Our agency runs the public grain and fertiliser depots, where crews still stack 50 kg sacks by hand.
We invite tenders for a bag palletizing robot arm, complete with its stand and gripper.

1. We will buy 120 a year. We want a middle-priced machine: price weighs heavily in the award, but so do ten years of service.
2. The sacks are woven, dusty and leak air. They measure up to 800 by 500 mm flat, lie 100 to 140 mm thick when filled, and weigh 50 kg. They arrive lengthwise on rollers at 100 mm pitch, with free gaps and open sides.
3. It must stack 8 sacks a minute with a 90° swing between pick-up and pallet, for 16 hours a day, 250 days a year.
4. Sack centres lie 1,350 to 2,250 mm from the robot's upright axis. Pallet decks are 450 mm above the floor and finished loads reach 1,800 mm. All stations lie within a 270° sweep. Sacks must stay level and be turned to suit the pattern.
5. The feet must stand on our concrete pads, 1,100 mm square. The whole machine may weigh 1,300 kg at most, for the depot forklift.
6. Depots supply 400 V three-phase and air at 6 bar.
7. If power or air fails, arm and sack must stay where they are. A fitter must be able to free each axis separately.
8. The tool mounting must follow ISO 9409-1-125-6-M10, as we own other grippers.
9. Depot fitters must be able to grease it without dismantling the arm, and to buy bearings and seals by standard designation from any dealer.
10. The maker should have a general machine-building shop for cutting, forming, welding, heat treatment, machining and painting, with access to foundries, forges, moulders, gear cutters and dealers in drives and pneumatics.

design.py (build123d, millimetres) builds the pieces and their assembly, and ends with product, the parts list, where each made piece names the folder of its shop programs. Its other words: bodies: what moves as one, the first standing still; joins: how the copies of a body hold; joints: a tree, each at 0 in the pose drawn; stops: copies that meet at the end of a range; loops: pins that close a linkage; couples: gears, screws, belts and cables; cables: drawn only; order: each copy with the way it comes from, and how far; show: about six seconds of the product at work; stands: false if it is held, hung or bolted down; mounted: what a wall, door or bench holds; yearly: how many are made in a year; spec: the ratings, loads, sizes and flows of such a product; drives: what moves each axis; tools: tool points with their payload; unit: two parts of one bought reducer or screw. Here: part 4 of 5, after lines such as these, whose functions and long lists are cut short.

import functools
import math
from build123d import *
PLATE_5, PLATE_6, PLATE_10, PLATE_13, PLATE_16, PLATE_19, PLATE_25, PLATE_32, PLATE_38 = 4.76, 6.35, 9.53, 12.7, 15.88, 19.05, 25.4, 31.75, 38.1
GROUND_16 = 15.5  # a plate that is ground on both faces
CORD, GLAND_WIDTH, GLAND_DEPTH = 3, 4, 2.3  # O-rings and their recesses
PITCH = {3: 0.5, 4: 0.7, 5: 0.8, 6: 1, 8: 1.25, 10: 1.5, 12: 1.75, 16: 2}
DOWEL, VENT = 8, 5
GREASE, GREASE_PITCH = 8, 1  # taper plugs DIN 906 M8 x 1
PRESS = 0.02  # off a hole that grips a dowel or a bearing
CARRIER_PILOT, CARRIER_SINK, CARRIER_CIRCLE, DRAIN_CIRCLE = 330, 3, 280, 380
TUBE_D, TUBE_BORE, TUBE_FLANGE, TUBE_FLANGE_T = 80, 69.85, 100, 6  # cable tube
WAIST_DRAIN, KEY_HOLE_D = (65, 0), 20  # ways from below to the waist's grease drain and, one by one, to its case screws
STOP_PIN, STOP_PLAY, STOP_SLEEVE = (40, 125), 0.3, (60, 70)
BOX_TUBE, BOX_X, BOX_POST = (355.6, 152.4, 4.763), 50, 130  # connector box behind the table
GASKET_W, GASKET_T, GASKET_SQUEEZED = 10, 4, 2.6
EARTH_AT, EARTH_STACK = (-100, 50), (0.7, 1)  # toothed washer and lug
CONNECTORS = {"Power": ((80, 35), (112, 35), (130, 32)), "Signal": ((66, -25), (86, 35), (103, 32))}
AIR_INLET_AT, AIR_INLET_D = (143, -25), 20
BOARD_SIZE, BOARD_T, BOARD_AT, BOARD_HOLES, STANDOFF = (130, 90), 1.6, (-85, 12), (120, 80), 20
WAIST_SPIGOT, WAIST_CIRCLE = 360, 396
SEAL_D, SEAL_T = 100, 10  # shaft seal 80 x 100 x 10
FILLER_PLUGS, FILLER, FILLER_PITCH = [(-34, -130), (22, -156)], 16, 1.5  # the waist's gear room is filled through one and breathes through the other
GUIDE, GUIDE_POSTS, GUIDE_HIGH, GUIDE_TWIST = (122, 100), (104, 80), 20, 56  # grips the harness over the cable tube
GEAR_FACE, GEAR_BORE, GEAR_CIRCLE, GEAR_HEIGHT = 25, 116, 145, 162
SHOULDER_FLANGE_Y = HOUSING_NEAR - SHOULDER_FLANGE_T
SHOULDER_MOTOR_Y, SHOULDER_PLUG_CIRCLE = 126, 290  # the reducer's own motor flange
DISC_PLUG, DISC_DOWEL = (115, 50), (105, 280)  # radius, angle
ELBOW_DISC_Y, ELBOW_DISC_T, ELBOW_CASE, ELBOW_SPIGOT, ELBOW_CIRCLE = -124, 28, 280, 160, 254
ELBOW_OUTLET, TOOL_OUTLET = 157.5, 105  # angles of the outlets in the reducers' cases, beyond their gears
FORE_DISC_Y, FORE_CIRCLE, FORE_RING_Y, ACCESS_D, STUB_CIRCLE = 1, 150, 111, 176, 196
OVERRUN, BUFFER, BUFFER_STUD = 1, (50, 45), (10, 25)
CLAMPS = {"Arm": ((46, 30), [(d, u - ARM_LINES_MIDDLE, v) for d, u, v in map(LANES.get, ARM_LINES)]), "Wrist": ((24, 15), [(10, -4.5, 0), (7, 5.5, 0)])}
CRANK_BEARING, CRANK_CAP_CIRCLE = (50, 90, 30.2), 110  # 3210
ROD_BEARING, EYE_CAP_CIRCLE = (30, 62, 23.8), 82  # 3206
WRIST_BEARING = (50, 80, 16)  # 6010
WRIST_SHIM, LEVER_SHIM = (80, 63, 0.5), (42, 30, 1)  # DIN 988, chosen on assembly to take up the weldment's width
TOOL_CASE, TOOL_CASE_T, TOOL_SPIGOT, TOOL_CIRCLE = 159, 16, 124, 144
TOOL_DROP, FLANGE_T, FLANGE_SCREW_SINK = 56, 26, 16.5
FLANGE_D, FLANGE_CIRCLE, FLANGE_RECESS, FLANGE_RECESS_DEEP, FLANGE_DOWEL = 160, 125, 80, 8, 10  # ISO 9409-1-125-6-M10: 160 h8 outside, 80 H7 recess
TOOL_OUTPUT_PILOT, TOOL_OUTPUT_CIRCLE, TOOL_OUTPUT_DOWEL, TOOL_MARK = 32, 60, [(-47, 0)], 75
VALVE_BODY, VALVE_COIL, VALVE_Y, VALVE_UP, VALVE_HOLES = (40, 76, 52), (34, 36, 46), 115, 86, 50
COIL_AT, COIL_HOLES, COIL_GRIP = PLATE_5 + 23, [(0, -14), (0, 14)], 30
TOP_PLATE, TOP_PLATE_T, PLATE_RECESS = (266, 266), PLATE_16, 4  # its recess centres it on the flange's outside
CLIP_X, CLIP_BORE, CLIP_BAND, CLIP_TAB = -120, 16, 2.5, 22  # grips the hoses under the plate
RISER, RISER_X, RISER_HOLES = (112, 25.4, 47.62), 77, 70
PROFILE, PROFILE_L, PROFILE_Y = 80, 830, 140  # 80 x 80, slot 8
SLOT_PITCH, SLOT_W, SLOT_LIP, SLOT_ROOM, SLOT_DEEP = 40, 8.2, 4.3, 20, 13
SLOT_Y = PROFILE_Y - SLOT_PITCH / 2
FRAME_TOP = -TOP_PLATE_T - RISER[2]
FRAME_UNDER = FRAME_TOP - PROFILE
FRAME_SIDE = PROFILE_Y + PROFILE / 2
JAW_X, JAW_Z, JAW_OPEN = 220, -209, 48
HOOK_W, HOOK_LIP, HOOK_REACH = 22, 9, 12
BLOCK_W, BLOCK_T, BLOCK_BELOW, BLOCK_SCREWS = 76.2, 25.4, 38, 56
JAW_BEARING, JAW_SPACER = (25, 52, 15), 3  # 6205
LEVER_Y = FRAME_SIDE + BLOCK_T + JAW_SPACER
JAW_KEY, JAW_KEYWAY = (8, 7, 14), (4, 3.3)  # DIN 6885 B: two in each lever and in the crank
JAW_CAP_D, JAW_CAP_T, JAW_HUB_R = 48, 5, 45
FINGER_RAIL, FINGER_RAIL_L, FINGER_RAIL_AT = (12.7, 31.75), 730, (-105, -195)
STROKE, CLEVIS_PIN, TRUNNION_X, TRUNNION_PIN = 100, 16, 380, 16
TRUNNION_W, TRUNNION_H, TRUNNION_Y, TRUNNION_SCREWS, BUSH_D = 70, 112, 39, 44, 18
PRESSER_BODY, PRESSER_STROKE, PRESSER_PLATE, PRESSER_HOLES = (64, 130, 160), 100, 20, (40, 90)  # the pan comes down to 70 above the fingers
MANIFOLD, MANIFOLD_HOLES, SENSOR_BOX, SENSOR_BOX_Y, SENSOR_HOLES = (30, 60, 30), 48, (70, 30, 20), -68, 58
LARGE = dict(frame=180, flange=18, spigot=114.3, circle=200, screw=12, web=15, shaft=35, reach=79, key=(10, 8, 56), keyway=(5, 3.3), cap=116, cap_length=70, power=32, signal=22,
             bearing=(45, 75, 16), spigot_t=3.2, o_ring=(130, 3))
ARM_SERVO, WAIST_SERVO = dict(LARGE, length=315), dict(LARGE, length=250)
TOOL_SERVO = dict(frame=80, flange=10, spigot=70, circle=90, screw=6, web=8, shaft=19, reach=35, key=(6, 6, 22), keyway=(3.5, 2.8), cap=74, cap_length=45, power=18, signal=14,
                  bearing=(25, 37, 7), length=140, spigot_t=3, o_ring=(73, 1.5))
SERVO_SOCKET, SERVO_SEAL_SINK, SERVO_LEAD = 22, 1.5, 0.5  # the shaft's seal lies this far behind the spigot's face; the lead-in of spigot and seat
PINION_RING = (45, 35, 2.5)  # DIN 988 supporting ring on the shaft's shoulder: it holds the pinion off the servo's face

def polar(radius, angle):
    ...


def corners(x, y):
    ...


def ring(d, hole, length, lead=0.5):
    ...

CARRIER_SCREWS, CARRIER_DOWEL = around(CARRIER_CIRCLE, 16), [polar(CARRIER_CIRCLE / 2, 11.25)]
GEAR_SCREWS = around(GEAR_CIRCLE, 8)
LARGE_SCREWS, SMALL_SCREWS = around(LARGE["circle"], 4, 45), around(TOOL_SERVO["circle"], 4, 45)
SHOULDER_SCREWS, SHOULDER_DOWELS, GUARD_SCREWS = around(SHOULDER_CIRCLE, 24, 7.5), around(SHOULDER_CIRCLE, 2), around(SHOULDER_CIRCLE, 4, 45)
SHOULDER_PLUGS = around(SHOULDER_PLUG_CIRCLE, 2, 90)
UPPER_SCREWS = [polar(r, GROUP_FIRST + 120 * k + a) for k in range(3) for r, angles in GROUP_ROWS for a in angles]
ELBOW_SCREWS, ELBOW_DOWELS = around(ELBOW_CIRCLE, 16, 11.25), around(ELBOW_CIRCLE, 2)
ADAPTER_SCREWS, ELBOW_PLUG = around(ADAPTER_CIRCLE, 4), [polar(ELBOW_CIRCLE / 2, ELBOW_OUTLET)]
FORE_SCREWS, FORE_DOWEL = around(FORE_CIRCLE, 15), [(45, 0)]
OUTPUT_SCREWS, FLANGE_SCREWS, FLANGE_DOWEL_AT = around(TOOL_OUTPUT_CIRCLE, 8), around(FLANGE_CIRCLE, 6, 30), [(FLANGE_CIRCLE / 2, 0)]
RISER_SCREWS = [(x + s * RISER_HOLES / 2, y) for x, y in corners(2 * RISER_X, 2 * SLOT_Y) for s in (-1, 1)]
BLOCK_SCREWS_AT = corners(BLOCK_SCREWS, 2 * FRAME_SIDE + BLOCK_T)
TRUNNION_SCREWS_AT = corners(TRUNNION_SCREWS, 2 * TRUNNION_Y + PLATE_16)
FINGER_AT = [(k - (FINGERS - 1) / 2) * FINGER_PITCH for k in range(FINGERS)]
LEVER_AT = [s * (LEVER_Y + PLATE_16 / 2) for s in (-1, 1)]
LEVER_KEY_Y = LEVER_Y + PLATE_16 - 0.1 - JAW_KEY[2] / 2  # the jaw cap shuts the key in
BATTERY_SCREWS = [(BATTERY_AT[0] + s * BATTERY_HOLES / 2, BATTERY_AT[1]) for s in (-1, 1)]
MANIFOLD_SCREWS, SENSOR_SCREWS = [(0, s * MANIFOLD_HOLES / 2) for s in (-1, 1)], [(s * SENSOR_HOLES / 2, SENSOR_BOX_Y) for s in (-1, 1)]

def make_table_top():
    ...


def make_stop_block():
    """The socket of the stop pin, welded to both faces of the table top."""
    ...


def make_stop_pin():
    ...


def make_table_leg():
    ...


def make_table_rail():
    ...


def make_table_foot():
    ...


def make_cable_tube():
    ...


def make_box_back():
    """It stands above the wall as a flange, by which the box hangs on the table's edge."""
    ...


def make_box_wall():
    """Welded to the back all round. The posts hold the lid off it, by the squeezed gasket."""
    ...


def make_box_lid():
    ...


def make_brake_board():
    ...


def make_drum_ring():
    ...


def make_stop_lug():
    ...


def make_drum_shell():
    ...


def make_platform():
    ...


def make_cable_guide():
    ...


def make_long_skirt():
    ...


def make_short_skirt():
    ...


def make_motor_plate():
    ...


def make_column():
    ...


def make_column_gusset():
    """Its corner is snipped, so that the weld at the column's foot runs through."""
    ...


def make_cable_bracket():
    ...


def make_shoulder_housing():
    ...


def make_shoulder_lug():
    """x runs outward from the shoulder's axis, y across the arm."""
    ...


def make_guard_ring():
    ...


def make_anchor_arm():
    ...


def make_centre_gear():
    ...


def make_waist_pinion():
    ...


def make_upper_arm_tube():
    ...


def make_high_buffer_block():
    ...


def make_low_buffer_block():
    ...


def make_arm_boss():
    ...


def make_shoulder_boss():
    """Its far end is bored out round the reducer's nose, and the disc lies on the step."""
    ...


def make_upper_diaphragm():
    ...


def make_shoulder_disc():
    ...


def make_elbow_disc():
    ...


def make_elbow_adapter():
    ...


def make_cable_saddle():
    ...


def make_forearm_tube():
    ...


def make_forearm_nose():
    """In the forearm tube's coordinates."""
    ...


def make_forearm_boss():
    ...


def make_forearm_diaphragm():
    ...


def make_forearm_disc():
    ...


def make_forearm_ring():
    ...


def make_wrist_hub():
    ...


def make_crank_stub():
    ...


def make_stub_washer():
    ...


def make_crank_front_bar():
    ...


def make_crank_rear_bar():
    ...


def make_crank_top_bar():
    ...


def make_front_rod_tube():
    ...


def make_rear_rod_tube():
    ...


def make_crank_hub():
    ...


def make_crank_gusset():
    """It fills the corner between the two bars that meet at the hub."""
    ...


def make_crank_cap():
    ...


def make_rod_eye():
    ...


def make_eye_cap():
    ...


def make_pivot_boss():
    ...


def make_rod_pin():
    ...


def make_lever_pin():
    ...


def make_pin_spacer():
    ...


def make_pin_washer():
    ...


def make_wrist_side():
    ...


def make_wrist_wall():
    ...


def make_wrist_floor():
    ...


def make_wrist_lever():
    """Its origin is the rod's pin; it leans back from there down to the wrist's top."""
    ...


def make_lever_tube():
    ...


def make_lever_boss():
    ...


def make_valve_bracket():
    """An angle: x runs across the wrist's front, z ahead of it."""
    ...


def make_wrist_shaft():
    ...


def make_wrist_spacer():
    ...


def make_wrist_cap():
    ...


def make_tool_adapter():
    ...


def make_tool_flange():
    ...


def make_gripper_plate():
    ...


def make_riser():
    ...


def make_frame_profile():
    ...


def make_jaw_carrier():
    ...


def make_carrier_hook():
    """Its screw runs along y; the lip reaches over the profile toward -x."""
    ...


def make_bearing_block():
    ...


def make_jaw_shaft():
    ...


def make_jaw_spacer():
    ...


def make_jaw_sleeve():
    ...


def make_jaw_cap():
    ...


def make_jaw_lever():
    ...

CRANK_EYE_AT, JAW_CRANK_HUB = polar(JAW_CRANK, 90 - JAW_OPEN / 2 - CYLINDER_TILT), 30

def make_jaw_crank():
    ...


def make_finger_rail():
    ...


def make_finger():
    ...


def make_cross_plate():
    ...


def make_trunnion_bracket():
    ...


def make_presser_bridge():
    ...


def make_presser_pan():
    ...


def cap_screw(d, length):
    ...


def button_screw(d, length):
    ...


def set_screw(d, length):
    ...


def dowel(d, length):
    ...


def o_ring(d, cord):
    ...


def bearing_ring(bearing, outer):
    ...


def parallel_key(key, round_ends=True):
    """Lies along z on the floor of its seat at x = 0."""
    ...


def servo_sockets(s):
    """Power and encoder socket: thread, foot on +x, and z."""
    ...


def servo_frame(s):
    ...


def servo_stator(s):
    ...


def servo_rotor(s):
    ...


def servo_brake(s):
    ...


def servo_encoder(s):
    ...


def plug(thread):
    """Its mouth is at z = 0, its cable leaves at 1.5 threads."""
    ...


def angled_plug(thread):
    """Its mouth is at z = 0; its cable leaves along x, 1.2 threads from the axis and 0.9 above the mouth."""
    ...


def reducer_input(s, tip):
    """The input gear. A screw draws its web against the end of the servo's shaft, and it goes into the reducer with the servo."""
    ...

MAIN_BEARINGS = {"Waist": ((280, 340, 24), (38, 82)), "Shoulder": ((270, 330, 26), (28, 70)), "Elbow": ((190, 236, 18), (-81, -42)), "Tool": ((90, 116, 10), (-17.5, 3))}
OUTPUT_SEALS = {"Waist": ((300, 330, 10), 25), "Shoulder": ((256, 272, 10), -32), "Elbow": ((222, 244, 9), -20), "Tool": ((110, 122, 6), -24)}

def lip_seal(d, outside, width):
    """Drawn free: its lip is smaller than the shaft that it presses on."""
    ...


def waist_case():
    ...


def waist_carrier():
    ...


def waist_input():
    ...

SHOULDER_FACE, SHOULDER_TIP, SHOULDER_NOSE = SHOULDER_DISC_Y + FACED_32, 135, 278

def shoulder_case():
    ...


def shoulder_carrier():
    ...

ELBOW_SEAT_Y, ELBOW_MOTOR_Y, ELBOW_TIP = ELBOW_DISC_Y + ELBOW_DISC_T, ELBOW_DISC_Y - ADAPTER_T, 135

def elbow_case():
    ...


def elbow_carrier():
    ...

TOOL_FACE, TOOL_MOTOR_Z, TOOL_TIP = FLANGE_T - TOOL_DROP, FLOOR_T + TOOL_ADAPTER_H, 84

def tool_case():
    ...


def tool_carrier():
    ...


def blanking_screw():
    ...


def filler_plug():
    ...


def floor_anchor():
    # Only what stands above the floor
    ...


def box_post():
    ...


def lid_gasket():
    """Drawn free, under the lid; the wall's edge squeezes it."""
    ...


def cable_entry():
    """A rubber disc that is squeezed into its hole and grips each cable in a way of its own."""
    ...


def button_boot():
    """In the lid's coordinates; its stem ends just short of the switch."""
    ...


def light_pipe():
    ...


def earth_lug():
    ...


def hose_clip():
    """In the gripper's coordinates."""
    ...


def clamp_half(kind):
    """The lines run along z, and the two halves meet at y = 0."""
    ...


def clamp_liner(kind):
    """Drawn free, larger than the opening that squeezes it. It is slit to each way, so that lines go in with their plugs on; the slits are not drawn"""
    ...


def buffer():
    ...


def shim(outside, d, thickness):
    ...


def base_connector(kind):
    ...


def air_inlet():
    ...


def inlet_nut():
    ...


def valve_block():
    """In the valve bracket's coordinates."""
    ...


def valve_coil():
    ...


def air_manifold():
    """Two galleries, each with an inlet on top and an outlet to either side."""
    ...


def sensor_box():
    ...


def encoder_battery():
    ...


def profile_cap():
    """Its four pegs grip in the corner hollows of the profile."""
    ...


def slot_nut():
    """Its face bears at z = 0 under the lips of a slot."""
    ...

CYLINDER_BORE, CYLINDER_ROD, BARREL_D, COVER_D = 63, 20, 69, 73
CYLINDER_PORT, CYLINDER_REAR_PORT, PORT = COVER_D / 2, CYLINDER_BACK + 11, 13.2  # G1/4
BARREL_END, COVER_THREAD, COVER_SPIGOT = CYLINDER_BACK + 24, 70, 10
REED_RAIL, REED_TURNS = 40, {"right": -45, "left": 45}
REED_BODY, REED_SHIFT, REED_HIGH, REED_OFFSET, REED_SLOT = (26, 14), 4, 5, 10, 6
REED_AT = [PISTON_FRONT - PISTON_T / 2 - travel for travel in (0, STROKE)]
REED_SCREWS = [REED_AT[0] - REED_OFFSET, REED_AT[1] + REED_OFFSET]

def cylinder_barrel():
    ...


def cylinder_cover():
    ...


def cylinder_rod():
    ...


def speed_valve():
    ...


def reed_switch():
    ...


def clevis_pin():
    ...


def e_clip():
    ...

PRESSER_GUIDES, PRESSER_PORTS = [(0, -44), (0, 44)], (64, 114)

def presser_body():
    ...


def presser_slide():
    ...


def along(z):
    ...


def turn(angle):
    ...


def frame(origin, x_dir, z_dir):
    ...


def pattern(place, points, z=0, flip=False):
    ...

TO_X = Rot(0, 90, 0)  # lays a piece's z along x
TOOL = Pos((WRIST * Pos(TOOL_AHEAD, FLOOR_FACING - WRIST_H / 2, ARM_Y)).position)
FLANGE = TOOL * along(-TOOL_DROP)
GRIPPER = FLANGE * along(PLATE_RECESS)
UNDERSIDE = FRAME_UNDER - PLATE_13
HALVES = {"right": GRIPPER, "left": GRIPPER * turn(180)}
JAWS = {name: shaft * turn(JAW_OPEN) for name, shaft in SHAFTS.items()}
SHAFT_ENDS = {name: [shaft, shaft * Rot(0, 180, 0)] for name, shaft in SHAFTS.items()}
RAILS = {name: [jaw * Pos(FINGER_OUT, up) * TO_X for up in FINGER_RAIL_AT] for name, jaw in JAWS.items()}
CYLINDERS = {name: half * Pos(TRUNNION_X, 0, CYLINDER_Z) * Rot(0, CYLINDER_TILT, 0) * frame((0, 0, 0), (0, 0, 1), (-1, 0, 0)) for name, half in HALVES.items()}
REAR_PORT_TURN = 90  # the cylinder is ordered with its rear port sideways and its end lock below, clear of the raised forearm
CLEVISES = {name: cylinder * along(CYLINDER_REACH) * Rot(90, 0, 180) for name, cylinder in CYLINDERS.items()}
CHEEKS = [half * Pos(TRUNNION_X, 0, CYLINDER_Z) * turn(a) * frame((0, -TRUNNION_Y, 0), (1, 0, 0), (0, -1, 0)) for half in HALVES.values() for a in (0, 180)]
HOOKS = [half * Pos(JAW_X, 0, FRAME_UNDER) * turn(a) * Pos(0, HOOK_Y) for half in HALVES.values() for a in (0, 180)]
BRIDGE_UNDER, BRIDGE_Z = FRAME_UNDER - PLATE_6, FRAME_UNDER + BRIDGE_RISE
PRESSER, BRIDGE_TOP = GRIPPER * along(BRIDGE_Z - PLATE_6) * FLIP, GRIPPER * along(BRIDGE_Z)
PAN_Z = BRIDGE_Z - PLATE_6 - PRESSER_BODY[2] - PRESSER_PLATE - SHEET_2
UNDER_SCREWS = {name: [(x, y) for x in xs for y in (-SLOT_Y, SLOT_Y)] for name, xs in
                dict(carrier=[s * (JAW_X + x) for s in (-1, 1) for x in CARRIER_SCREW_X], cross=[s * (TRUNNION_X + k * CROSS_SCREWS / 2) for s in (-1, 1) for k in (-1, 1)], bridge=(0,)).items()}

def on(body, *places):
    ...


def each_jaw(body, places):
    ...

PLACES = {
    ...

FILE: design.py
    "Tool carrier dowel": on("gripper", *pattern(TOOL, TOOL_OUTPUT_DOWEL, TOOL_FACE - 10)),
    "Tool flange": on("gripper", FLANGE),
    "Tool flange screw": on("gripper", *pattern(FLANGE, OUTPUT_SCREWS, FLANGE_SCREW_SINK, True)),
    "Flange dowel": on("gripper", *pattern(FLANGE, FLANGE_DOWEL_AT, -8)),

    "Gripper plate": on("gripper", GRIPPER * along(-TOP_PLATE_T)),
    "Gripper screw": on("gripper", *pattern(GRIPPER, FLANGE_SCREWS, -TOP_PLATE_T, True)),
    "Hose clip": on("gripper", GRIPPER),
    "Clip screw": on("gripper", *pattern(GRIPPER, [(CLIP_X, CLIP_TAB)], -TOP_PLATE_T - 2, True)),
    "Riser": on("gripper", *pattern(GRIPPER, corners(2 * RISER_X, 2 * SLOT_Y), FRAME_TOP)),
    "Riser screw": on("gripper", *pattern(GRIPPER, RISER_SCREWS)),
    "Frame profile": on("gripper", *pattern(GRIPPER, [(0, -PROFILE_Y), (0, PROFILE_Y)], FRAME_TOP - PROFILE / 2)),
    "Profile cap": on("gripper", *(half * Pos(PROFILE_L / 2, side * y, FRAME_TOP - PROFILE / 2) * TO_X for y in (-PROFILE_Y, PROFILE_Y) for half, side in zip(HALVES.values(), (1, -1)))),
    "Slot nut": on("gripper", *pattern(GRIPPER, RISER_SCREWS, FRAME_TOP - SLOT_LIP), *(p for points in UNDER_SCREWS.values() for p in pattern(GRIPPER, points, FRAME_UNDER + SLOT_LIP, True))),
    "Jaw carrier": on("gripper", *(half * Pos(JAW_X, 0, UNDERSIDE) for half in HALVES.values())),
    "Carrier screw": on("gripper", *pattern(GRIPPER, UNDER_SCREWS["carrier"], UNDERSIDE, True)),
    "Carrier hook": on("gripper", *(hook * frame((-PLATE_19 / 2, 0, 0), (0, 1, 0), (1, 0, 0)) for hook in HOOKS)),
    "Hook screw": on("gripper", *(hook * along(PROFILE + HOOK_LIP) for hook in HOOKS)),
    "Bearing block": each_jaw("gripper", lambda n: [end * along(FRAME_SIDE) for end in SHAFT_ENDS[n]]),
    "Block screw": each_jaw("gripper", lambda n: pattern(HALVES[n] * Pos(JAW_X, 0), BLOCK_SCREWS_AT, FRAME_UNDER)),
    "Jaw bearing outer": each_jaw("gripper", lambda n: [end * along(FRAME_SIDE + BLOCK_T - JAW_BEARING[2]) for end in SHAFT_ENDS[n]]),
    "Jaw bearing inner": each_jaw("{} jaw", lambda n: [end * along(FRAME_SIDE + BLOCK_T - JAW_BEARING[2]) for end in SHAFT_ENDS[n]]),
    "Jaw spacer": each_jaw("{} jaw", lambda n: [end * along(FRAME_SIDE + BLOCK_T) for end in SHAFT_ENDS[n]]),
    "Jaw cap": each_jaw("{} jaw", lambda n: [end * along(LEVER_Y + PLATE_16) for end in SHAFT_ENDS[n]]),
    "Jaw cap screw": each_jaw("{} jaw", lambda n: [end * along(LEVER_Y + PLATE_16 + JAW_CAP_T) for end in SHAFT_ENDS[n]]),
    "Jaw shaft": each_jaw("{} jaw", lambda n: [JAWS[n]]),
    "Crank key": each_jaw("{} jaw", lambda n: [JAWS[n] * turn(a) * Pos(JAW_BEARING[0] / 2 - JAW_KEYWAY[0], 0) for a in (0, 180)]),
    "Jaw sleeve": each_jaw("{} jaw", lambda n: [end * along(GROUND_16 / 2) for end in SHAFT_ENDS[n]]),
    "Lever key": each_jaw("{} jaw", lambda n: [JAWS[n] * turn(a) * Pos(JAW_BEARING[0] / 2 - JAW_KEYWAY[0], 0, z) for z in (LEVER_KEY_Y, -LEVER_KEY_Y) for a in (0, 180)]),
    "Jaw lever": each_jaw("{} jaw", lambda n: [JAWS[n] * along(z - PLATE_16 / 2) for z in LEVER_AT[::-1]]),
    "Jaw crank": each_jaw("{} jaw", lambda n: [JAWS[n] * along(-GROUND_16 / 2)]),
    "Crank bush": each_jaw("{} jaw", lambda n: [JAWS[n] * Pos(*CRANK_EYE_AT, -GROUND_16 / 2)]),
    "Finger rail": each_jaw("{} jaw", lambda n: RAILS[n]),
    "Rail screw": each_jaw("{} jaw", lambda n: [p for rail in RAILS[n] for p in pattern(rail, [(x, 0) for x in LEVER_AT], flip=True)]),
    "Finger": each_jaw("{} jaw", lambda n: [JAWS[n] * along(z - PLATE_10 / 2) for z in FINGER_AT]),
    "Finger screw": each_jaw("{} jaw", lambda n: [p for rail in RAILS[n] for p in pattern(rail, [(x, 0) for x in FINGER_AT], FINGER_RAIL[0])]),
    "Cross plate": on("gripper", *(half * Pos(TRUNNION_X, 0, UNDERSIDE) for half in HALVES.values())),
    "Cross plate screw": on("gripper", *pattern(GRIPPER, UNDER_SCREWS["cross"], UNDERSIDE, True)),
    "Trunnion bracket": on("gripper", *CHEEKS),
    "Trunnion bush": on("gripper", *CHEEKS),
    "Trunnion screw": each_jaw("gripper", lambda n: pattern(HALVES[n] * Pos(TRUNNION_X, 0), TRUNNION_SCREWS_AT, UNDERSIDE, True)),
    "Cylinder barrel": each_jaw("{} cylinder", lambda n: [CYLINDERS[n]]),
    "Cylinder cover": each_jaw("{} cylinder", lambda n: [CYLINDERS[n] * turn(REAR_PORT_TURN)]),
    "Reed switch": each_jaw("{} cylinder", lambda n: [CYLINDERS[n] * turn(REED_TURNS[n]) * Pos(REED_RAIL, 0, z) * TO_X * turn(a) for z, a in zip(REED_AT, (0, 180))]),
    "Reed screw": each_jaw("{} cylinder", lambda n: [CYLINDERS[n] * turn(REED_TURNS[n]) * Pos(REED_RAIL + REED_HIGH, 0, z) * TO_X for z in REED_SCREWS]),
    "Speed valve": each_jaw("{} cylinder", lambda n: [CYLINDERS[n] * turn(a) * Pos(CYLINDER_PORT, 0, z) * TO_X * turn(180) for z, a in ((0, 0), (CYLINDER_REAR_PORT, REAR_PORT_TURN))])
                   + on("gripper", *(PRESSER * turn(180) * Pos(PRESSER_BODY[0] / 2, 0, z) * TO_X * turn(-90) for z in PRESSER_PORTS)),
    "Cylinder rod": each_jaw("{} rod", lambda n: [CYLINDERS[n]]),
    "Clevis pin": each_jaw("{} rod", lambda n: [CLEVISES[n]]),
    "Clevis clip": each_jaw("{} rod", lambda n: [CLEVISES[n] * along(16.12)]),
    "Presser bridge": on("gripper", GRIPPER * along(BRIDGE_UNDER)),
    "Bridge screw": on("gripper", *pattern(GRIPPER, UNDER_SCREWS["bridge"], BRIDGE_UNDER, True)),
    "Air manifold": on("gripper", BRIDGE_TOP),
    "Manifold screw": on("gripper", *pattern(BRIDGE_TOP, MANIFOLD_SCREWS, MANIFOLD[2])),
    "Sensor box": on("gripper", BRIDGE_TOP),
    "Sensor box screw": on("gripper", *pattern(BRIDGE_TOP, SENSOR_SCREWS, SENSOR_BOX[2])),
    "Presser body": on("gripper", PRESSER),
    "Presser screw": on("gripper", *pattern(BRIDGE_TOP, corners(*PRESSER_HOLES))),
    "Presser slide": on("presser", PRESSER),
    "Presser pan": on("presser", GRIPPER * along(PAN_Z)),
    "Pan screw": on("presser", *pattern(GRIPPER, corners(*PRESSER_HOLES), PAN_Z, True)),
}

# ISO 4762 and ISO 7380 screws: thread and length. All but the earth and box screws go in with threadlocker, which is not drawn
CAP_SCREW_SIZES = {
    "Box screw": (6, 16), "Earth screw": (6, 8), "Guide screw": (6, 35), "Clip screw": (6, 12), "Waist carrier screw": (16, 50), "Waist case screw": (16, 60), "Gear screw": (8, 40), "Pinion screw": (12, 35), "Servo screw": (12, 35),
    "Shoulder case screw": (10, 40), "Shoulder carrier screw": (12, 55), "Elbow case screw": (12, 50), "Elbow adapter screw": (10, 50), "Elbow carrier screw": (12, 45),
    "Stub screw": (8, 25), "Stub end screw": (12, 25), "Pin screw": (12, 25), "Cap screw": (6, 16), "Valve screw": (4, 45), "Tool case screw": (6, 35),
    "Tool adapter screw": (6, 20), "Tool servo screw": (6, 20), "Tool flange screw": (8, 25), "Gripper screw": (10, 30), "Riser screw": (8, 75), "Carrier screw": (8, 25),
    "Hook screw": (8, 100), "Block screw": (8, 30), "Rail screw": (8, 25), "Finger screw": (5, 20), "Cross plate screw": (8, 25), "Trunnion screw": (8, 25),
    "Bridge screw": (8, 16), "Presser screw": (8, 20), "Board screw": (3, 10), "Connector screw": (4, 10), "Stop screw": (12, 20), "Input screw": (12, 35), "Tool input screw": (6, 20),
    "Coil screw": (3, 35), "Reed screw": (3, 10), "Manifold screw": (4, 35), "Sensor box screw": (4, 25), "Arm clamp screw": (6, 50), "Wrist clamp screw": (6, 35),
}
BUTTON_SCREW_SIZES = {"Post screw": (4, 12), "Battery screw": (4, 12), "Lid screw": (4, 12), "Guard screw": (4, 8), "Bracket screw": (8, 16), "Wrist cap screw": (6, 20), "Jaw cap screw": (8, 20), "Pan screw": (8, 16)}
O_RINGS = {"Tube O-ring": (TUBE_D, CORD), "Waist O-ring": (WAIST_SPIGOT, CORD), "Servo O-ring": LARGE["o_ring"], "Elbow O-ring": (ELBOW_SPIGOT, CORD),
           "Tool O-ring": (TOOL_SPIGOT, CORD), "Tool servo O-ring": TOOL_SERVO["o_ring"]}


def copies(name, piece=None):
    if piece is None:
        piece = cap_screw(*CAP_SCREW_SIZES[name]) if name in CAP_SCREW_SIZES else button_screw(*BUTTON_SCREW_SIZES[name]) if name in BUTTON_SCREW_SIZES else o_ring(*O_RINGS[name])
    return [place * piece for _, place in PLACES[name]]


if __name__ == "__main__":
    assembly = Compound(children=[
        *copies("Table top", make_table_top()),  # Table top
        *copies("Table leg", make_table_leg()),  # Table leg
        *copies("Table rail", make_table_rail()),  # Table rail
        *copies("Table foot", make_table_foot()),  # Table foot
        *copies("Stop block", make_stop_block()),  # Stop block
        *copies("Stop pin", make_stop_pin()),  # Stop pin
        *copies("Stop sleeve", ring(STOP_SLEEVE[0], STOP_PIN[0] - 0.5, STOP_SLEEVE[1])),  # Stop sleeve
        *copies("Stop screw"),  # Stop screw
        *copies("Floor anchor", floor_anchor()),  # Floor anchor
        *copies("Cable tube", make_cable_tube()),  # Cable tube
        *copies("Tube O-ring"),  # Tube O-ring
        *copies("Box back", make_box_back()),  # Box back
        *copies("Box wall", make_box_wall()),  # Box wall
        *copies("Box screw"),  # Box screw
        *copies("Box post", box_post()),  # Box post
        *copies("Post screw"),  # Post screw
        *copies("Cable entry", cable_entry()),  # Cable entry
        *copies("Earth washer", ring(11, 6.4, EARTH_STACK[0], 0)),  # Earth washer
        *copies("Earth lug", earth_lug()),  # Earth lug
        *copies("Earth screw"),  # Earth screw
        *copies("Board standoff", ring(4.2, 3, STANDOFF, 0)),  # Board standoff
        *copies("Brake board", make_brake_board()),  # Brake board
        *copies("Board screw"),  # Board screw
        *copies("Light pipe", light_pipe()),  # Light pipe
        *copies("Button boot", button_boot()),  # Button boot
        *copies("Encoder battery", encoder_battery()),  # Encoder battery
        *copies("Battery screw"),  # Battery screw
        *copies("Box lid", make_box_lid()),  # Box lid
        *copies("Lid gasket", lid_gasket()),  # Lid gasket
        *copies("Lid screw"),  # Lid screw
        *copies("Power connector", base_connector("Power")),  # Power connector
        *copies("Signal connector", base_connector("Signal")),  # Signal connector
        *copies("Connector screw"),  # Connector screw
        *copies("Air inlet", air_inlet()),  # Air inlet
        *copies("Inlet nut", inlet_nut()),  # Inlet nut
        *copies("Waist carrier", waist_carrier()),  # Waist carrier
        *copies("Waist carrier screw"),  # Waist carrier screw
        *copies("Waist carrier dowel", dowel(DOWEL, 30)),  # Waist carrier dowel
        *copies("Waist case", waist_case()),  # Waist case
        *copies("Waist case screw"),  # Waist case screw
        *copies("Waist case dowel", dowel(DOWEL, 30)),  # Waist case dowel
        *copies("Waist O-ring"),  # Waist O-ring
        *copies("Waist input", waist_input()),  # Waist input
        *copies("Centre gear", make_centre_gear()),  # Centre gear
        *copies("Gear screw"),  # Gear screw
        *copies("Pinion ring", shim(*PINION_RING)),  # Pinion ring
        *copies("Waist pinion", make_waist_pinion()),  # Waist pinion
        *copies("Pinion screw"),  # Pinion screw
        *copies("Drum ring", make_drum_ring()),  # Drum ring
        *copies("Stop lug", make_stop_lug()),  # Stop lug
        *copies("Drum shell", make_drum_shell()),  # Drum shell
        *copies("Platform", make_platform()),  # Platform
        *copies("Long skirt", make_long_skirt()),  # Long skirt
        *copies("Short skirt", make_short_skirt()),  # Short skirt
        *copies("Motor plate", make_motor_plate()),  # Motor plate
        *copies("Shaft seal", lip_seal(TUBE_D, SEAL_D, SEAL_T)),  # Shaft seal
        *copies("Filler plug", filler_plug()),  # Filler plug
        *copies("Grease plug", set_screw(GREASE, 8)),  # Grease plug
        *copies("Guide spacer", ring(12, 6.4, GUIDE_HIGH)),  # Guide spacer
        *copies("Cable guide", make_cable_guide()),  # Cable guide
        *copies("Guide screw"),  # Guide screw
        *copies("Column", make_column()),  # Column
        *copies("Column gusset", make_column_gusset()),  # Column gusset
        *copies("Cable bracket", make_cable_bracket()),  # Cable bracket
        *copies("Bracket screw"),  # Bracket screw
        *copies("Shoulder housing", make_shoulder_housing()),  # Shoulder housing
        *copies("Shoulder lug", make_shoulder_lug()),  # Shoulder lug
        *copies("Anchor arm", make_anchor_arm()),  # Anchor arm
        *copies("Waist servo frame", servo_frame(WAIST_SERVO)),  # Waist servo frame
        *copies("Waist servo stator", servo_stator(WAIST_SERVO)),  # Waist servo stator
        *copies("Waist servo brake", servo_brake(WAIST_SERVO)),  # Waist servo brake
        *copies("Waist servo encoder", servo_encoder(WAIST_SERVO)),  # Waist servo encoder
        *copies("Arm servo frame", servo_frame(ARM_SERVO)),  # Arm servo frame
        *copies("Arm servo stator", servo_stator(ARM_SERVO)),  # Arm servo stator
        *copies("Arm servo brake", servo_brake(ARM_SERVO)),  # Arm servo brake
        *copies("Arm servo encoder", servo_encoder(ARM_SERVO)),  # Arm servo encoder
        *copies("Tool servo frame", servo_frame(TOOL_SERVO)),  # Tool servo frame
        *copies("Tool servo stator", servo_stator(TOOL_SERVO)),  # Tool servo stator

        *copies("Tool servo brake", servo_brake(TOOL_SERVO)),  # Tool servo brake
        *copies("Tool servo encoder", servo_encoder(TOOL_SERVO)),  # Tool servo encoder
        *copies("Waist servo rotor", servo_rotor(WAIST_SERVO)),  # Waist servo rotor
        *copies("Arm servo rotor", servo_rotor(ARM_SERVO)),  # Arm servo rotor
        *copies("Tool servo rotor", servo_rotor(TOOL_SERVO)),  # Tool servo rotor
        *copies("Waist servo bearing outer", bearing_ring(WAIST_SERVO["bearing"], True)),  # Waist servo bearing outer
        *copies("Waist servo bearing inner", bearing_ring(WAIST_SERVO["bearing"], False)),  # Waist servo bearing inner
        *copies("Arm servo bearing outer", bearing_ring(ARM_SERVO["bearing"], True)),  # Arm servo bearing outer
        *copies("Arm servo bearing inner", bearing_ring(ARM_SERVO["bearing"], False)),  # Arm servo bearing inner
        *copies("Tool servo bearing outer", bearing_ring(TOOL_SERVO["bearing"], True)),  # Tool servo bearing outer
        *copies("Tool servo bearing inner", bearing_ring(TOOL_SERVO["bearing"], False)),  # Tool servo bearing inner
        *copies("Waist main bearing outer", bearing_ring(MAIN_BEARINGS["Waist"][0], True)),  # Waist main bearing outer
        *copies("Waist main bearing inner", bearing_ring(MAIN_BEARINGS["Waist"][0], False)),  # Waist main bearing inner
        *copies("Shoulder main bearing outer", bearing_ring(MAIN_BEARINGS["Shoulder"][0], True)),  # Shoulder main bearing outer
        *copies("Shoulder main bearing inner", bearing_ring(MAIN_BEARINGS["Shoulder"][0], False)),  # Shoulder main bearing inner
        *copies("Elbow main bearing outer", bearing_ring(MAIN_BEARINGS["Elbow"][0], True)),  # Elbow main bearing outer
        *copies("Elbow main bearing inner", bearing_ring(MAIN_BEARINGS["Elbow"][0], False)),  # Elbow main bearing inner
        *copies("Tool main bearing outer", bearing_ring(MAIN_BEARINGS["Tool"][0], True)),  # Tool main bearing outer
        *copies("Tool main bearing inner", bearing_ring(MAIN_BEARINGS["Tool"][0], False)),  # Tool main bearing inner
        *copies("Waist output seal", lip_seal(*OUTPUT_SEALS["Waist"][0])),  # Waist output seal
        *copies("Shoulder output seal", lip_seal(*OUTPUT_SEALS["Shoulder"][0])),  # Shoulder output seal
        *copies("Elbow output seal", lip_seal(*OUTPUT_SEALS["Elbow"][0])),  # Elbow output seal
        *copies("Tool output seal", lip_seal(*OUTPUT_SEALS["Tool"][0])),  # Tool output seal
        *copies("Servo key", parallel_key(LARGE["key"])),  # Servo key
        *copies("Servo O-ring"),  # Servo O-ring
        *copies("Servo screw"),  # Servo screw
        *copies("Input screw"),  # Input screw
        *copies("Power plug", angled_plug(LARGE["power"])),  # Power plug
        *copies("Encoder plug", angled_plug(LARGE["signal"])),  # Encoder plug
        *copies("Shoulder case", shoulder_case()),  # Shoulder case
        *copies("Shoulder case screw"),  # Shoulder case screw
        *copies("Shoulder case dowel", dowel(DOWEL, 30)),  # Shoulder case dowel
        *copies("Guard ring", make_guard_ring()),  # Guard ring
        *copies("Guard screw"),  # Guard screw
        *copies("Shoulder input", reducer_input(ARM_SERVO, SHOULDER_TIP)),  # Shoulder input
        *copies("Shoulder carrier", shoulder_carrier()),  # Shoulder carrier
        *copies("Shoulder carrier screw"),  # Shoulder carrier screw
        *copies("Shoulder carrier dowel", dowel(DOWEL, 30)),  # Shoulder carrier dowel
        *copies("Upper arm tube", make_upper_arm_tube()),  # Upper arm tube
        *copies("Upper diaphragm", make_upper_diaphragm()),  # Upper diaphragm
        *copies("Shoulder boss", make_shoulder_boss()),  # Shoulder boss
        *copies("Arm boss", make_arm_boss()),  # Arm boss
        *copies("Shoulder disc", make_shoulder_disc()),  # Shoulder disc
        *copies("Elbow disc", make_elbow_disc()),  # Elbow disc
        *copies("High buffer block", make_high_buffer_block()),  # High buffer block
        *copies("Low buffer block", make_low_buffer_block()),  # Low buffer block
        *copies("Buffer", buffer()),  # Buffer
        *copies("Arm clamp half", clamp_half("Arm")),  # Arm clamp half
        *copies("Arm clamp liner", clamp_liner("Arm")),  # Arm clamp liner
        *copies("Arm clamp screw"),  # Arm clamp screw
        *copies("Wrist clamp half", clamp_half("Wrist")),  # Wrist clamp half
        *copies("Wrist clamp liner", clamp_liner("Wrist")),  # Wrist clamp liner
        *copies("Wrist clamp screw"),  # Wrist clamp screw
        *copies("Cable saddle", make_cable_saddle()),  # Cable saddle
        *copies("Elbow case", elbow_case()),  # Elbow case
        *copies("Elbow case screw"),  # Elbow case screw
        *copies("Elbow case dowel", dowel(DOWEL, 30)),  # Elbow case dowel
        *copies("Elbow O-ring"),  # Elbow O-ring
        *copies("Elbow adapter", make_elbow_adapter()),  # Elbow adapter
        *copies("Elbow adapter screw"),  # Elbow adapter screw
        *copies("Elbow input", reducer_input(ARM_SERVO, ELBOW_TIP)),  # Elbow input
        *copies("Elbow carrier", elbow_carrier()),  # Elbow carrier
        *copies("Elbow carrier screw"),  # Elbow carrier screw
        *copies("Elbow carrier dowel", dowel(DOWEL, 30)),  # Elbow carrier dowel
        *copies("Forearm tube", make_forearm_tube()),  # Forearm tube
        *copies("Forearm diaphragm", make_forearm_diaphragm()),  # Forearm diaphragm
        *copies("Forearm nose", make_forearm_nose()),  # Forearm nose
        *copies("Forearm boss", make_forearm_boss()),  # Forearm boss
        *copies("Forearm disc", make_forearm_disc()),  # Forearm disc
        *copies("Forearm ring", make_forearm_ring()),  # Forearm ring
        *copies("Forearm plug", blanking_screw()),  # Forearm plug
        *copies("Wrist hub", make_wrist_hub()),  # Wrist hub
        *copies("Crank stub", make_crank_stub()),  # Crank stub
        *copies("Stub screw"),  # Stub screw
        *copies("Crank bearing inner", bearing_ring(CRANK_BEARING, False)),  # Crank bearing inner
        *copies("Stub washer", make_stub_washer()),  # Stub washer
        *copies("Stub end screw"),  # Stub end screw
        *copies("Crank hub", make_crank_hub()),  # Crank hub
        *copies("Crank bearing outer", bearing_ring(CRANK_BEARING, True)),  # Crank bearing outer
        *copies("Crank cap", make_crank_cap()),  # Crank cap
        *copies("Crank front bar", make_crank_front_bar()),  # Crank front bar
        *copies("Crank rear bar", make_crank_rear_bar()),  # Crank rear bar
        *copies("Crank top bar", make_crank_top_bar()),  # Crank top bar
        *copies("Crank gusset", make_crank_gusset()),  # Crank gusset
        *copies("Pivot boss", make_pivot_boss()),  # Pivot boss
        *copies("Rod pin", make_rod_pin()),  # Rod pin
        *copies("Lever pin", make_lever_pin()),  # Lever pin
        *copies("Pin spacer", make_pin_spacer()),  # Pin spacer
        *copies("Lever shim", shim(*LEVER_SHIM)),  # Lever shim
        *copies("Pin washer", make_pin_washer()),  # Pin washer
        *copies("Pin screw"),  # Pin screw
        *copies("Rod bearing inner", bearing_ring(ROD_BEARING, False)),  # Rod bearing inner
        *copies("Rod bearing outer", bearing_ring(ROD_BEARING, True)),  # Rod bearing outer
        *copies("Rod eye", make_rod_eye()),  # Rod eye
        *copies("Eye cap", make_eye_cap()),  # Eye cap
        *copies("Cap screw"),  # Cap screw
        *copies("Rear rod tube", make_rear_rod_tube()),  # Rear rod tube
        *copies("Front rod tube", make_front_rod_tube()),  # Front rod tube
        *copies("Wrist side", make_wrist_side()),  # Wrist side
        *copies("Wrist wall", make_wrist_wall()),  # Wrist wall
        *copies("Wrist floor", make_wrist_floor()),  # Wrist floor
        *copies("Wrist lever", make_wrist_lever()),  # Wrist lever
        *copies("Lever tube", make_lever_tube()),  # Lever tube
        *copies("Lever boss", make_lever_boss()),  # Lever boss
        *copies("Valve bracket", make_valve_bracket()),  # Valve bracket
        *copies("Valve block", valve_block()),  # Valve block
        *copies("Valve coil", valve_coil()),  # Valve coil
        *copies("Coil screw"),  # Coil screw
        *copies("Valve screw"),  # Valve screw
        *copies("Wrist shaft", make_wrist_shaft()),  # Wrist shaft
        *copies("Shaft set screw", set_screw(10, 16)),  # Shaft set screw
        *copies("Wrist spacer", make_wrist_spacer()),  # Wrist spacer
        *copies("Wrist bearing inner", bearing_ring(WRIST_BEARING, False)),  # Wrist bearing inner
        *copies("Wrist bearing outer", bearing_ring(WRIST_BEARING, True)),  # Wrist bearing outer
        *copies("Wrist shim", shim(*WRIST_SHIM)),  # Wrist shim
        *copies("Wrist cap", make_wrist_cap()),  # Wrist cap
        *copies("Wrist cap screw"),  # Wrist cap screw
        *copies("Tool case", tool_case()),  # Tool case
        *copies("Tool case screw"),  # Tool case screw
        *copies("Tool O-ring"),  # Tool O-ring
        *copies("Tool adapter", make_tool_adapter()),  # Tool adapter
        *copies("Tool adapter screw"),  # Tool adapter screw
        *copies("Tool servo key", parallel_key(TOOL_SERVO["key"])),  # Tool servo key
        *copies("Tool servo O-ring"),  # Tool servo O-ring
        *copies("Tool servo screw"),  # Tool servo screw
        *copies("Tool power plug", plug(TOOL_SERVO["power"])),  # Tool power plug
        *copies("Tool encoder plug", plug(TOOL_SERVO["signal"])),  # Tool encoder plug
        *copies("Tool input", reducer_input(TOOL_SERVO, TOOL_TIP)),  # Tool input
        *copies("Tool input screw"),  # Tool input screw
        *copies("Tool carrier", tool_carrier()),  # Tool carrier
        *copies("Tool carrier dowel", dowel(DOWEL, 20)),  # Tool carrier dowel
        *copies("Tool flange", make_tool_flange()),  # Tool flange
        *copies("Tool flange screw"),  # Tool flange screw
        *copies("Flange dowel", dowel(FLANGE_DOWEL, 24)),  # Flange dowel
        *copies("Gripper plate", make_gripper_plate()),  # Gripper plate
        *copies("Gripper screw"),  # Gripper screw
        *copies("Hose clip", hose_clip()),  # Hose clip
        *copies("Clip screw"),  # Clip screw
        *copies("Riser", make_riser()),  # Riser
        *copies("Riser screw"),  # Riser screw
        *copies("Frame profile", make_frame_profile()),  # Frame profile
        *copies("Profile cap", profile_cap()),  # Profile cap
        *copies("Slot nut", slot_nut()),  # Slot nut
        *copies("Jaw carrier", make_jaw_carrier()),  # Jaw carrier
        *copies("Carrier screw"),  # Carrier screw
        *copies("Carrier hook", make_carrier_hook()),  # Carrier hook
        *copies("Hook screw"),  # Hook screw
        *copies("Bearing block", make_bearing_block()),  # Bearing block
        *copies("Block screw"),  # Block screw
        *copies("Jaw bearing outer", bearing_ring(JAW_BEARING, True)),  # Jaw bearing outer
        *copies("Jaw bearing inner", bearing_ring(JAW_BEARING, False)),  # Jaw bearing inner
        *copies("Jaw spacer", make_jaw_spacer()),  # Jaw spacer
        *copies("Jaw cap", make_jaw_cap()),  # Jaw cap
        *copies("Jaw cap screw"),  # Jaw cap screw
        *copies("Jaw shaft", make_jaw_shaft()),  # Jaw shaft
        *copies("Crank key", parallel_key(JAW_KEY, False)),  # Crank key
        *copies("Jaw sleeve", make_jaw_sleeve()),  # Jaw sleeve
        *copies("Lever key", parallel_key(JAW_KEY, False)),  # Lever key
        *copies("Jaw lever", make_jaw_lever()),  # Jaw lever
        *copies("Jaw crank", make_jaw_crank()),  # Jaw crank
        *copies("Crank bush", ring(BUSH_D + 2 * PRESS, CLEVIS_PIN, 15, 0.3)),  # Crank bush
        *copies("Finger rail", make_finger_rail()),  # Finger rail
        *copies("Rail screw"),  # Rail screw
        *copies("Finger", make_finger()),  # Finger
        *copies("Finger screw"),  # Finger screw
        *copies("Cross plate", make_cross_plate()),  # Cross plate
        *copies("Cross plate screw"),  # Cross plate screw
        *copies("Trunnion bracket", make_trunnion_bracket()),  # Trunnion bracket
        *copies("Trunnion bush", ring(BUSH_D + 2 * PRESS, TRUNNION_PIN, 15, 0.3)),  # Trunnion bush
        *copies("Trunnion screw"),  # Trunnion screw
        *copies("Cylinder barrel", cylinder_barrel()),  # Cylinder barrel
        *copies("Cylinder cover", cylinder_cover()),  # Cylinder cover
        *copies("Reed switch", reed_switch()),  # Reed switch
        *copies("Reed screw"),  # Reed screw
        *copies("Speed valve", speed_valve()),  # Speed valve
        *copies("Cylinder rod", cylinder_rod()),  # Cylinder rod
        *copies("Clevis pin", clevis_pin()),  # Clevis pin
        *copies("Clevis clip", e_clip()),  # Clevis clip
        *copies("Presser bridge", make_presser_bridge()),  # Presser bridge
        *copies("Bridge screw"),  # Bridge screw
        *copies("Air manifold", air_manifold()),  # Air manifold
        *copies("Manifold screw"),  # Manifold screw
        *copies("Sensor box", sensor_box()),  # Sensor box
        *copies("Sensor box screw"),  # Sensor box screw
        *copies("Presser body", presser_body()),  # Presser body
        *copies("Presser screw"),  # Presser screw
        *copies("Presser slide", presser_slide()),  # Presser slide
        *copies("Presser pan", make_presser_pan()),  # Presser pan
        *copies("Pan screw"),  # Pan screw
    ])

# ================================================================ product
ORANGE, BLACK, RED = "#d98620 paint", "black paint", "#8e2433 paint"
S235, S355, C45, CRMO, GEAR_STEEL = "mild steel S235", "structural steel S355", "steel C45", "alloy steel 42CrMo4", "case-hardening steel 16MnCr5"
ALUMINIUM, DARK = "aluminium 6061-T6", "blackened steel"
MADE = {
    (S235, BLACK): ["Table top", "Table leg", "Table rail", "Table foot", "Box back", "Box wall", "Cable guide"],
    (S355, BLACK): ["Stop block"],
    (S355, ORANGE): ["Stop lug"],
    ("steel DC01", BLACK): ["Box lid"],
    ("steel DC01", ORANGE): ["Guard ring"],
    (S235, "zinc steel"): ["Presser bridge"],
    ("FR4", "green plastic"): ["Brake board"],
    (S235, ORANGE): ["Drum ring", "Drum shell", "Platform", "Long skirt", "Short skirt", "Motor plate", "Column", "Cable bracket", "Shoulder housing",
                     "Anchor arm", "Upper arm tube", "Upper diaphragm", "Shoulder boss", "Arm boss", "Shoulder disc", "Elbow disc", "Cable saddle", "Forearm tube", "Forearm diaphragm", "Forearm nose", "Forearm boss",
                     "Forearm disc", "Forearm ring", "Wrist hub", "Crank hub", "Crank cap", "Crank front bar", "Crank rear bar", "Crank top bar", "Pivot boss", "Rod eye", "Eye cap",
                     "Rear rod tube", "Front rod tube", "Wrist side", "Wrist wall", "Wrist floor", "Wrist lever", "Lever tube", "Lever boss", "Valve bracket",
                     "Column gusset", "Crank gusset", "Shoulder lug", "High buffer block", "Low buffer block"],
    (C45, ORANGE): ["Crank stub", "Wrist cap", "Tool flange"],
    (CRMO, ORANGE): ["Rod pin", "Lever pin"],
    (C45, DARK): ["Elbow adapter", "Tool adapter", "Stub washer", "Pin spacer", "Pin washer", "Wrist spacer", "Jaw spacer", "Jaw cap"],
    (S355, "steel"): ["Cable tube", "Jaw sleeve"],
    (C45, "steel"): ["Wrist shaft", "Jaw shaft"],
    (GEAR_STEEL, "steel"): ["Centre gear", "Waist pinion"],
    (S355, DARK): ["Jaw crank", "Stop pin"],
    (ALUMINIUM, "aluminium"): ["Gripper plate", "Riser", "Jaw carrier", "Carrier hook", "Bearing block", "Finger rail", "Cross plate"],
    (ALUMINIUM, BLACK): ["Trunnion bracket"],
    (ALUMINIUM, RED): ["Jaw lever"],
    ("aluminium 6063-T6", "aluminium"): ["Frame profile"],
    ("aluminium 5052-H32", "aluminium"): ["Presser pan"],
    ("stainless steel 304", "stainless steel"): ["Finger"],
}


def bought(name, finish="steel", grams=None, threads=None, material="steel"):
    return {"bought": name, "finish": finish, "material": material, **({"grams": grams} if grams else {}), **({"threads": threads} if threads else {})}


def thread(d, start, end, male=False, pitch=None):
    return {"male": male, "d": d, "pitch": pitch or PITCH[d], "from": list(start), "to": list(end)}


def tapped(d, points, z0, z1):
    return [thread(d, (x, y, z0), (x, y, z1)) for x, y in points]


def servo_pieces(kind, name, s, grams, bearing_grams):
    sockets = [thread(d, (foot + SERVO_SOCKET, 0, z), (foot + 4, 0, z), True, 1) for d, foot, z in servo_sockets(s)]
    return {f"{kind} frame": bought(name, "#17181a paint", 0.2 * grams, sockets, "aluminium"), f"{kind} stator": bought(name, "copper", 0.40 * grams),
            f"{kind} rotor": bought(name, "steel", 0.25 * grams, tapped(s["screw"], [(0, 0)], s["reach"], s["reach"] - 2.5 * s["screw"])),
            f"{kind} bearing outer": bought(name, "steel", 0.72 * bearing_grams), f"{kind} bearing inner": bought(name, "steel", 0.28 * bearing_grams),
            f"{kind} brake": bought(name, "zinc steel", 0.12 * grams), f"{kind} encoder": bought(name, "green plastic", 0.01 * grams, material="PBT-GF30")}


def plug_piece(name, d, grams):
    return bought(name, "black plastic", grams, [thread(d, (0, 0, 0), (0, 0, 10), pitch=1)], "zinc")


SERVO_NAME = "AC servo motor 400 V {}, with 24 V holding brake of {} N m and 17-bit absolute encoder"
WAIST_REDUCER = "hollow cycloidal reducer 35.6:1, 3100 N m, with main bearings and seals"
SHOULDER_REDUCER = "cycloidal reducer 241:1, 7000 N m, with main bearings, seals and motor flange"
ELBOW_REDUCER = "cycloidal reducer 139:1, 2900 N m, with main bearings and seals"
TOOL_REDUCER = "cycloidal reducer 105:1, 410 N m, with main bearings and seals"
JAW_CYLINDER = f"round air cylinder {CYLINDER_BORE} x {STROKE}, 10 bar, with magnetic piston, switch rails, front trunnion and clevis, rear port turned by {REAR_PORT_TURN} degrees, sprung rear end lock of 2000 N with release by hand"
PRESSER_CYLINDER = f"guided air cylinder 40 x {PRESSER_STROKE}, 10 bar"
VALVE_UNIT = "valve block, two 5/2 double-solenoid valves 24 V 3 W, with non-return valve, hand bleed valve, regulator, fittings and silencers"
port = lambda start, end, male=False: thread(PORT, start, end, male, 1.337)
cover_thread = lambda male: thread(COVER_THREAD, (0, 0, BARREL_END), (0, 0, BARREL_END + COVER_SPIGOT), male, 1.5)
plug_threads = lambda points, mouth, way: [thread(GREASE, (x, y, mouth), (x, y, mouth + 10 * way), pitch=GREASE_PITCH) for x, y in points]
BOUGHT = {
    **{name: {"bought": f"ISO4762 M{d}x{length}", "finish": ORANGE if name in ("Shoulder carrier screw", "Elbow case screw", "Tool case screw") else DARK} for name, (d, length) in CAP_SCREW_SIZES.items()},
    **{name: {"bought": f"ISO7380 M{d}x{length}", "finish": ORANGE if name in ("Bracket screw", "Wrist cap screw", "Guard screw") else DARK} for name, (d, length) in BUTTON_SCREW_SIZES.items()},
    **{name: {"bought": f"ORING {d:g}x{cord:g}", "material": "rubber NBR"} for name, (d, cord) in O_RINGS.items()},
    **{f"{name} dowel": {"bought": "ISO2338 8x30"} for name in ("Waist carrier", "Waist case", "Shoulder case", "Shoulder carrier", "Elbow case", "Elbow carrier")},
    "Flange dowel": {"bought": "ISO2338 10x24"},
    "Tool carrier dowel": {"bought": "ISO2338 8x20"},
    "Filler plug": bought("hexagon filler plug M16x1.5, with sealing ring and vent valve", ORANGE, 55, [thread(FILLER, (0, 0, 0), (0, 0, -12), True, FILLER_PITCH)]),
    "Grease plug": bought("taper plug DIN 906 M8x1", DARK, 2, [thread(GREASE, (0, 0, 0), (0, 0, -8), True, GREASE_PITCH)]),
    "Shaft set screw": {"bought": "ISO4026 M10x16"},
    "Board standoff": {"bought": f"STANDOFF M3x{STANDOFF}"},
    "Clevis clip": {"bought": "DIN6799 12"},
    **{f"{name} bearing {part}": bought(f"{kind} 2RS C3", grams=grams * share) for part, share in (("inner", 0.4), ("outer", 0.6))
       for name, kind, grams in (("Crank", "double-row ball bearing 3210", 680), ("Rod", "double-row ball bearing 3206", 290), ("Wrist", "ball bearing 6010", 260), ("Jaw", "ball bearing 6205", 130))},
    **servo_pieces("Waist servo", SERVO_NAME.format("3 kW, 19 N m", 25), WAIST_SERVO, 22000, 245),
    **servo_pieces("Arm servo", SERVO_NAME.format("5.5 kW, 35 N m", 55), ARM_SERVO, 33000, 245),
    **servo_pieces("Tool servo", SERVO_NAME.format("1 kW, 4 N m", 4), TOOL_SERVO, 4400, 22),
    "Servo key": bought("parallel key DIN 6885 A 10x8x56"),
    "Tool servo key": bought("parallel key DIN 6885 A 6x6x22"),
    "Crank key": bought("parallel key DIN 6885 B 8x7x14"),
    "Lever key": bought("parallel key DIN 6885 B 8x7x14"),
    "Wrist shim": bought("shim ring DIN 988 63x80x0.5"),
    "Lever shim": bought("shim ring DIN 988 30x42x1"),
    "Pinion ring": bought("supporting ring DIN 988 S 35x45x2.5"),
    "Stop sleeve": bought("polyurethane tube 60x40x70, 90 Shore A", "black rubber", 135, material="polyurethane rubber"),
    "Buffer": bought("polyurethane buffer 50x45, 90 Shore A, 0.33 kJ at 22 mm, on a steel plate with stud M10x25", "black rubber", 160,
                     [thread(BUFFER_STUD[0], (0, 0, 0), (0, 0, -BUFFER_STUD[1]), True)], "polyurethane rubber"),
    **{f"{kind} clamp half": bought(f"two-piece cable clamp {across}x{high}, one half", "black paint", material="aluminium") for kind, ((across, high), _) in CLAMPS.items()},
    **{f"{kind} clamp liner": bought(f"slit liner {across}x{high} with {len(ways)} ways, for a cable clamp", "black rubber", material="rubber EPDM") for kind, ((across, high), ways) in CLAMPS.items()},
    "Power plug": plug_piece("keyed angled motor plug M32, 6 poles, 46 A", LARGE["power"], 180),
    "Encoder plug": plug_piece("keyed angled encoder plug M22, 10 poles", LARGE["signal"], 70),
    "Tool power plug": plug_piece("keyed motor plug M18, 6 poles, 14 A", TOOL_SERVO["power"], 50),
    "Tool encoder plug": plug_piece("keyed encoder plug M14, 10 poles", TOOL_SERVO["signal"], 30),
    **{f"{name} {part}": bought(unit, finish, grams * share, material=material)
       for name, unit, grams in (("Waist", WAIST_REDUCER, 5000), ("Shoulder", SHOULDER_REDUCER, 4500), ("Elbow", ELBOW_REDUCER, 2000), ("Tool", TOOL_REDUCER, 300))
       for part, share, finish, material in (("main bearing outer", 0.7, "steel", "steel"), ("main bearing inner", 0.3, "steel", "steel"), ("output seal", 0.04, "black rubber", "rubber FKM"))},
    "Waist case": bought(WAIST_REDUCER, ORANGE, 24000),
    "Waist carrier": bought(WAIST_REDUCER, DARK, 41000, tapped(16, CARRIER_SCREWS, -CARRIER_SINK, 32) + plug_threads([WAIST_DRAIN], -CARRIER_SINK, 1)),
    "Waist input": bought(WAIST_REDUCER, "steel", 6000, tapped(8, GEAR_SCREWS, GEAR_HEIGHT, GEAR_HEIGHT - 20)),
    "Shoulder case": bought(SHOULDER_REDUCER, ORANGE, 41000, tapped(12, LARGE_SCREWS, SHOULDER_MOTOR_Y, SHOULDER_MOTOR_Y - 20) + tapped(4, GUARD_SCREWS, SHOULDER_FLANGE_Y, SHOULDER_FLANGE_Y + 8)
                            + plug_threads(SHOULDER_PLUGS, SHOULDER_MOTOR_Y, -1)),
    "Shoulder carrier": bought(SHOULDER_REDUCER, DARK, 58000, tapped(12, UPPER_SCREWS, SHOULDER_FACE, SHOULDER_FACE + 28) + plug_threads([polar(*DISC_PLUG)], SHOULDER_FACE, 1)),
    "Shoulder input": bought(SHOULDER_REDUCER, "steel", 1500),
    "Elbow case": bought(ELBOW_REDUCER, DARK, 14500, tapped(12, ELBOW_SCREWS, ELBOW_SEAT_Y, ELBOW_SEAT_Y + 24) + plug_threads(ELBOW_PLUG, ELBOW_SEAT_Y, 1)),
    "Elbow carrier": bought(ELBOW_REDUCER, DARK, 19500, tapped(12, FORE_SCREWS, FORE_DISC_Y, FORE_DISC_Y - 25)),
    "Elbow input": bought(ELBOW_REDUCER, "steel", 1500),
    "Tool case": bought(TOOL_REDUCER, ORANGE, 2000, [thread(GREASE, *((*polar(TOOL_CASE / 2 - deep, TOOL_OUTLET), -TOOL_CASE_T / 2) for deep in (0, 10)), pitch=GREASE_PITCH)]),
    "Tool carrier": bought(TOOL_REDUCER, DARK, 3300, tapped(8, OUTPUT_SCREWS, TOOL_FACE, TOOL_FACE + 17)),
    "Tool input": bought(TOOL_REDUCER, "steel", 400),
    "Shaft seal": bought("shaft seal 80x100x10", "black rubber", 45, material="rubber NBR"),
    "Forearm plug": bought("flanged blanking screw M8x8", ORANGE, 14, [thread(8, (0, 0, 0), (0, 0, -8), True)]),
    "Floor anchor": bought("floor anchor M20 with nut and washer", "zinc steel", 210),
    "Box post": bought(f"hexagon spacer M4, {BOX_POST} long", "zinc steel", 55, [thread(4, (0, 0, 0), (0, 0, 12)), thread(4, (0, 0, BOX_POST), (0, 0, BOX_POST - 12))]),
    "Lid gasket": bought(f"self-adhesive sealing strip {GASKET_W}x{GASKET_T}, closed-cell EPDM foam", "black rubber", 6, material="foam"),
    "Cable entry": bought("split multi-cable grommet 63, ten ways, with strain relief", "black rubber", 28, material="rubber EPDM"),
    "Guide spacer": bought("spacer sleeve 6.4x12x20", "zinc steel", 13),
    "Button boot": bought("push-button boot with stem, for a 12 mm hole", "black rubber", 1, material="silicone rubber"),
    "Light pipe": bought("press-in light pipe 3x18, with crush ribs", "clear", 0.2, material="polycarbonate"),
    "Earth washer": bought("toothed lock washer DIN 6798 A 6.4", "zinc steel"),
    "Earth lug": bought("ring cable lug M6, 6 mm2", "nickel", 4, material="copper"),
    "Hose clip": bought(f"rubber-lined P-clip DIN 3016 {CLIP_BORE}x15", "zinc steel", 16),
    **{f"{kind} connector": bought(f"keyed industrial panel connector with gasket, IP65, {insert}", "grey paint", grams, tapped(4, corners(*CONNECTORS[kind][2]), 0, 8), "aluminium")
       for kind, insert, grams in (("Power", "size 24, modular: 12 contacts 690 V 70 A, 12 of 10 A, and earth", 420), ("Signal", "size 16, 72 contacts 250 V 10 A", 260))},
    "Air inlet": bought("bulkhead push-in fitting 10 mm", "nickel", 70, [thread(AIR_INLET_D, (0, 0, 0), (0, 0, -22), True, 1)], "brass"),
    "Inlet nut": bought("lock nut M20x1", "nickel", 10, [thread(AIR_INLET_D, (0, 0, 0), (0, 0, 5), pitch=1)], "brass"),
    "Encoder battery": bought("encoder battery 3.6 V, primary cell with fuse, in a sealed holder with a screw cap", "black plastic", 45, tapped(4, BATTERY_SCREWS, 0, 12), "PA6"),
    "Valve block": bought(VALVE_UNIT, "aluminium", 520, [thread(3, *((s * x - VALVE_Y, VALVE_UP + v, COIL_AT) for x in (VALVE_BODY[1] / 2, VALVE_BODY[1] / 2 - 7)))
                                                         for s in (-1, 1) for _, v in COIL_HOLES], "aluminium"),
    "Valve coil": bought("twin solenoid coil 24 V 3 W, plug-on", "black plastic", 160, material="PA6"),
    "Air manifold": bought("twin air distributor, 6 mm push-in", "aluminium", 190, material="aluminium"),
    "Sensor box": bought("sensor distributor, four keyed M8 ports", "black plastic", 70, material="PA6"),
    "Profile cap": bought("end cap for profile 80 x 80", "black plastic", 25, material="nylon PA6"),
    "Slot nut": bought("T-slot nut M8, slot 8", "zinc steel", 14, [thread(8, (0, 0, 3), (0, 0, -6))]),
    **{name: bought("wrapped self-lubricating plain bush 16x18x15", "bronze", 6, material="phosphor bronze") for name in ("Trunnion bush", "Crank bush")},
    "Cylinder barrel": bought(JAW_CYLINDER, "#3a3b3e paint", 1550, [port((CYLINDER_PORT, 0, 0), (CYLINDER_PORT - 10, 0, 0)), cover_thread(False),
                                                                    *(thread(3, (*polar(REED_RAIL, a), z), (*polar(REED_RAIL - 7, a), z)) for a in REED_TURNS.values() for z in REED_SCREWS)], "aluminium"),
    "Cylinder cover": bought(JAW_CYLINDER, "aluminium", 500, [port((CYLINDER_PORT, 0, CYLINDER_REAR_PORT), (CYLINDER_PORT - 10, 0, CYLINDER_REAR_PORT)), cover_thread(True)], "aluminium"),
    "Cylinder rod": bought(JAW_CYLINDER, "chrome", 1100),
    "Reed switch": bought("reed switch 24 V", "black plastic", 15, material="PA6"),
    "Speed valve": bought("one-way speed valve G1/4, 6 mm push-in", "black plastic", 35, [port((0, 0, 0), (0, 0, -8), True)], "brass"),
    "Clevis pin": bought("grooved clevis pin 16x37", "zinc steel", 65),
    "Presser body": bought(PRESSER_CYLINDER, "aluminium", 2400, tapped(8, corners(*PRESSER_HOLES), 0, 18)
                           + [port((-PRESSER_BODY[0] / 2, 0, z), (10 - PRESSER_BODY[0] / 2, 0, z)) for z in PRESSER_PORTS], "aluminium"),
    "Presser slide": bought(PRESSER_CYLINDER, "steel", 1550, tapped(8, corners(*PRESSER_HOLES), PRESSER_BODY[2] + PRESSER_PLATE, PRESSER_BODY[2] + 6)),
}


def every(name, *bodies):
    return [f"{name}-{k}" for k, (body, _) in enumerate(PLACES[name], 1) if not bodies or body in bodies]


def place_of(copy):
    name, _, k = copy.rpartition("-")
    return PLACES[name][int(k) - 1][1]


def point(place, x=0, y=0, z=0):
    return [round(v, 3) for v in (place * Pos(x, y, z)).position]


def way(place, x=0, y=0, z=1):
    return [round(v, 6) for v in ((place * Pos(x, y, z)).position - place.position).normalized()]


def named(*names):
    return [copy for name in names for copy in (every(name) if name in PLACES else [name])]


def put(names, source=None, travel=None):
    return {"put": named(*names) if isinstance(names, list) else named(names), **({"from": list(source), "travel": travel} if source else {})}


def singly(names, source, travel):
    return [put(copy, source, travel) for copy in named(*names)]


def axial(names, travel, sign=1):
    """Steps for copies that come in along their own z."""
    ways = {}
    for copy in named(*names) if isinstance(names, list) else named(names):
        ways.setdefault(tuple(way(place_of(copy), z=sign)), []).append(copy)
    return [put(group, source, travel) for source, group in ways.items()]


def screws(names):
    first = named(*names)[0] if isinstance(names, list) else named(names)[0]
    return axial(names, {**CAP_SCREW_SIZES, **BUTTON_SCREW_SIZES}.get(first.rpartition("-")[0], (0, 16))[1] + 4)


def group(name, *steps):
    return {"group": name, "steps": [s for step in steps for s in (step if isinstance(step, list) else [step])]}


def joined(how, first, *others):
    return [[copy, other, how] for copy in named(first) for other in named(*others)]


def paired(how, first, second):
    return [[a, b, how] for a, b in zip(first, second)]


UP, DOWN, NEAR, FAR, AHEAD, BEHIND = (0, 0, 1), (0, 0, -1), (0, -1, 0), (0, 1, 0), (-1, 0, 0), (1, 0, 0)
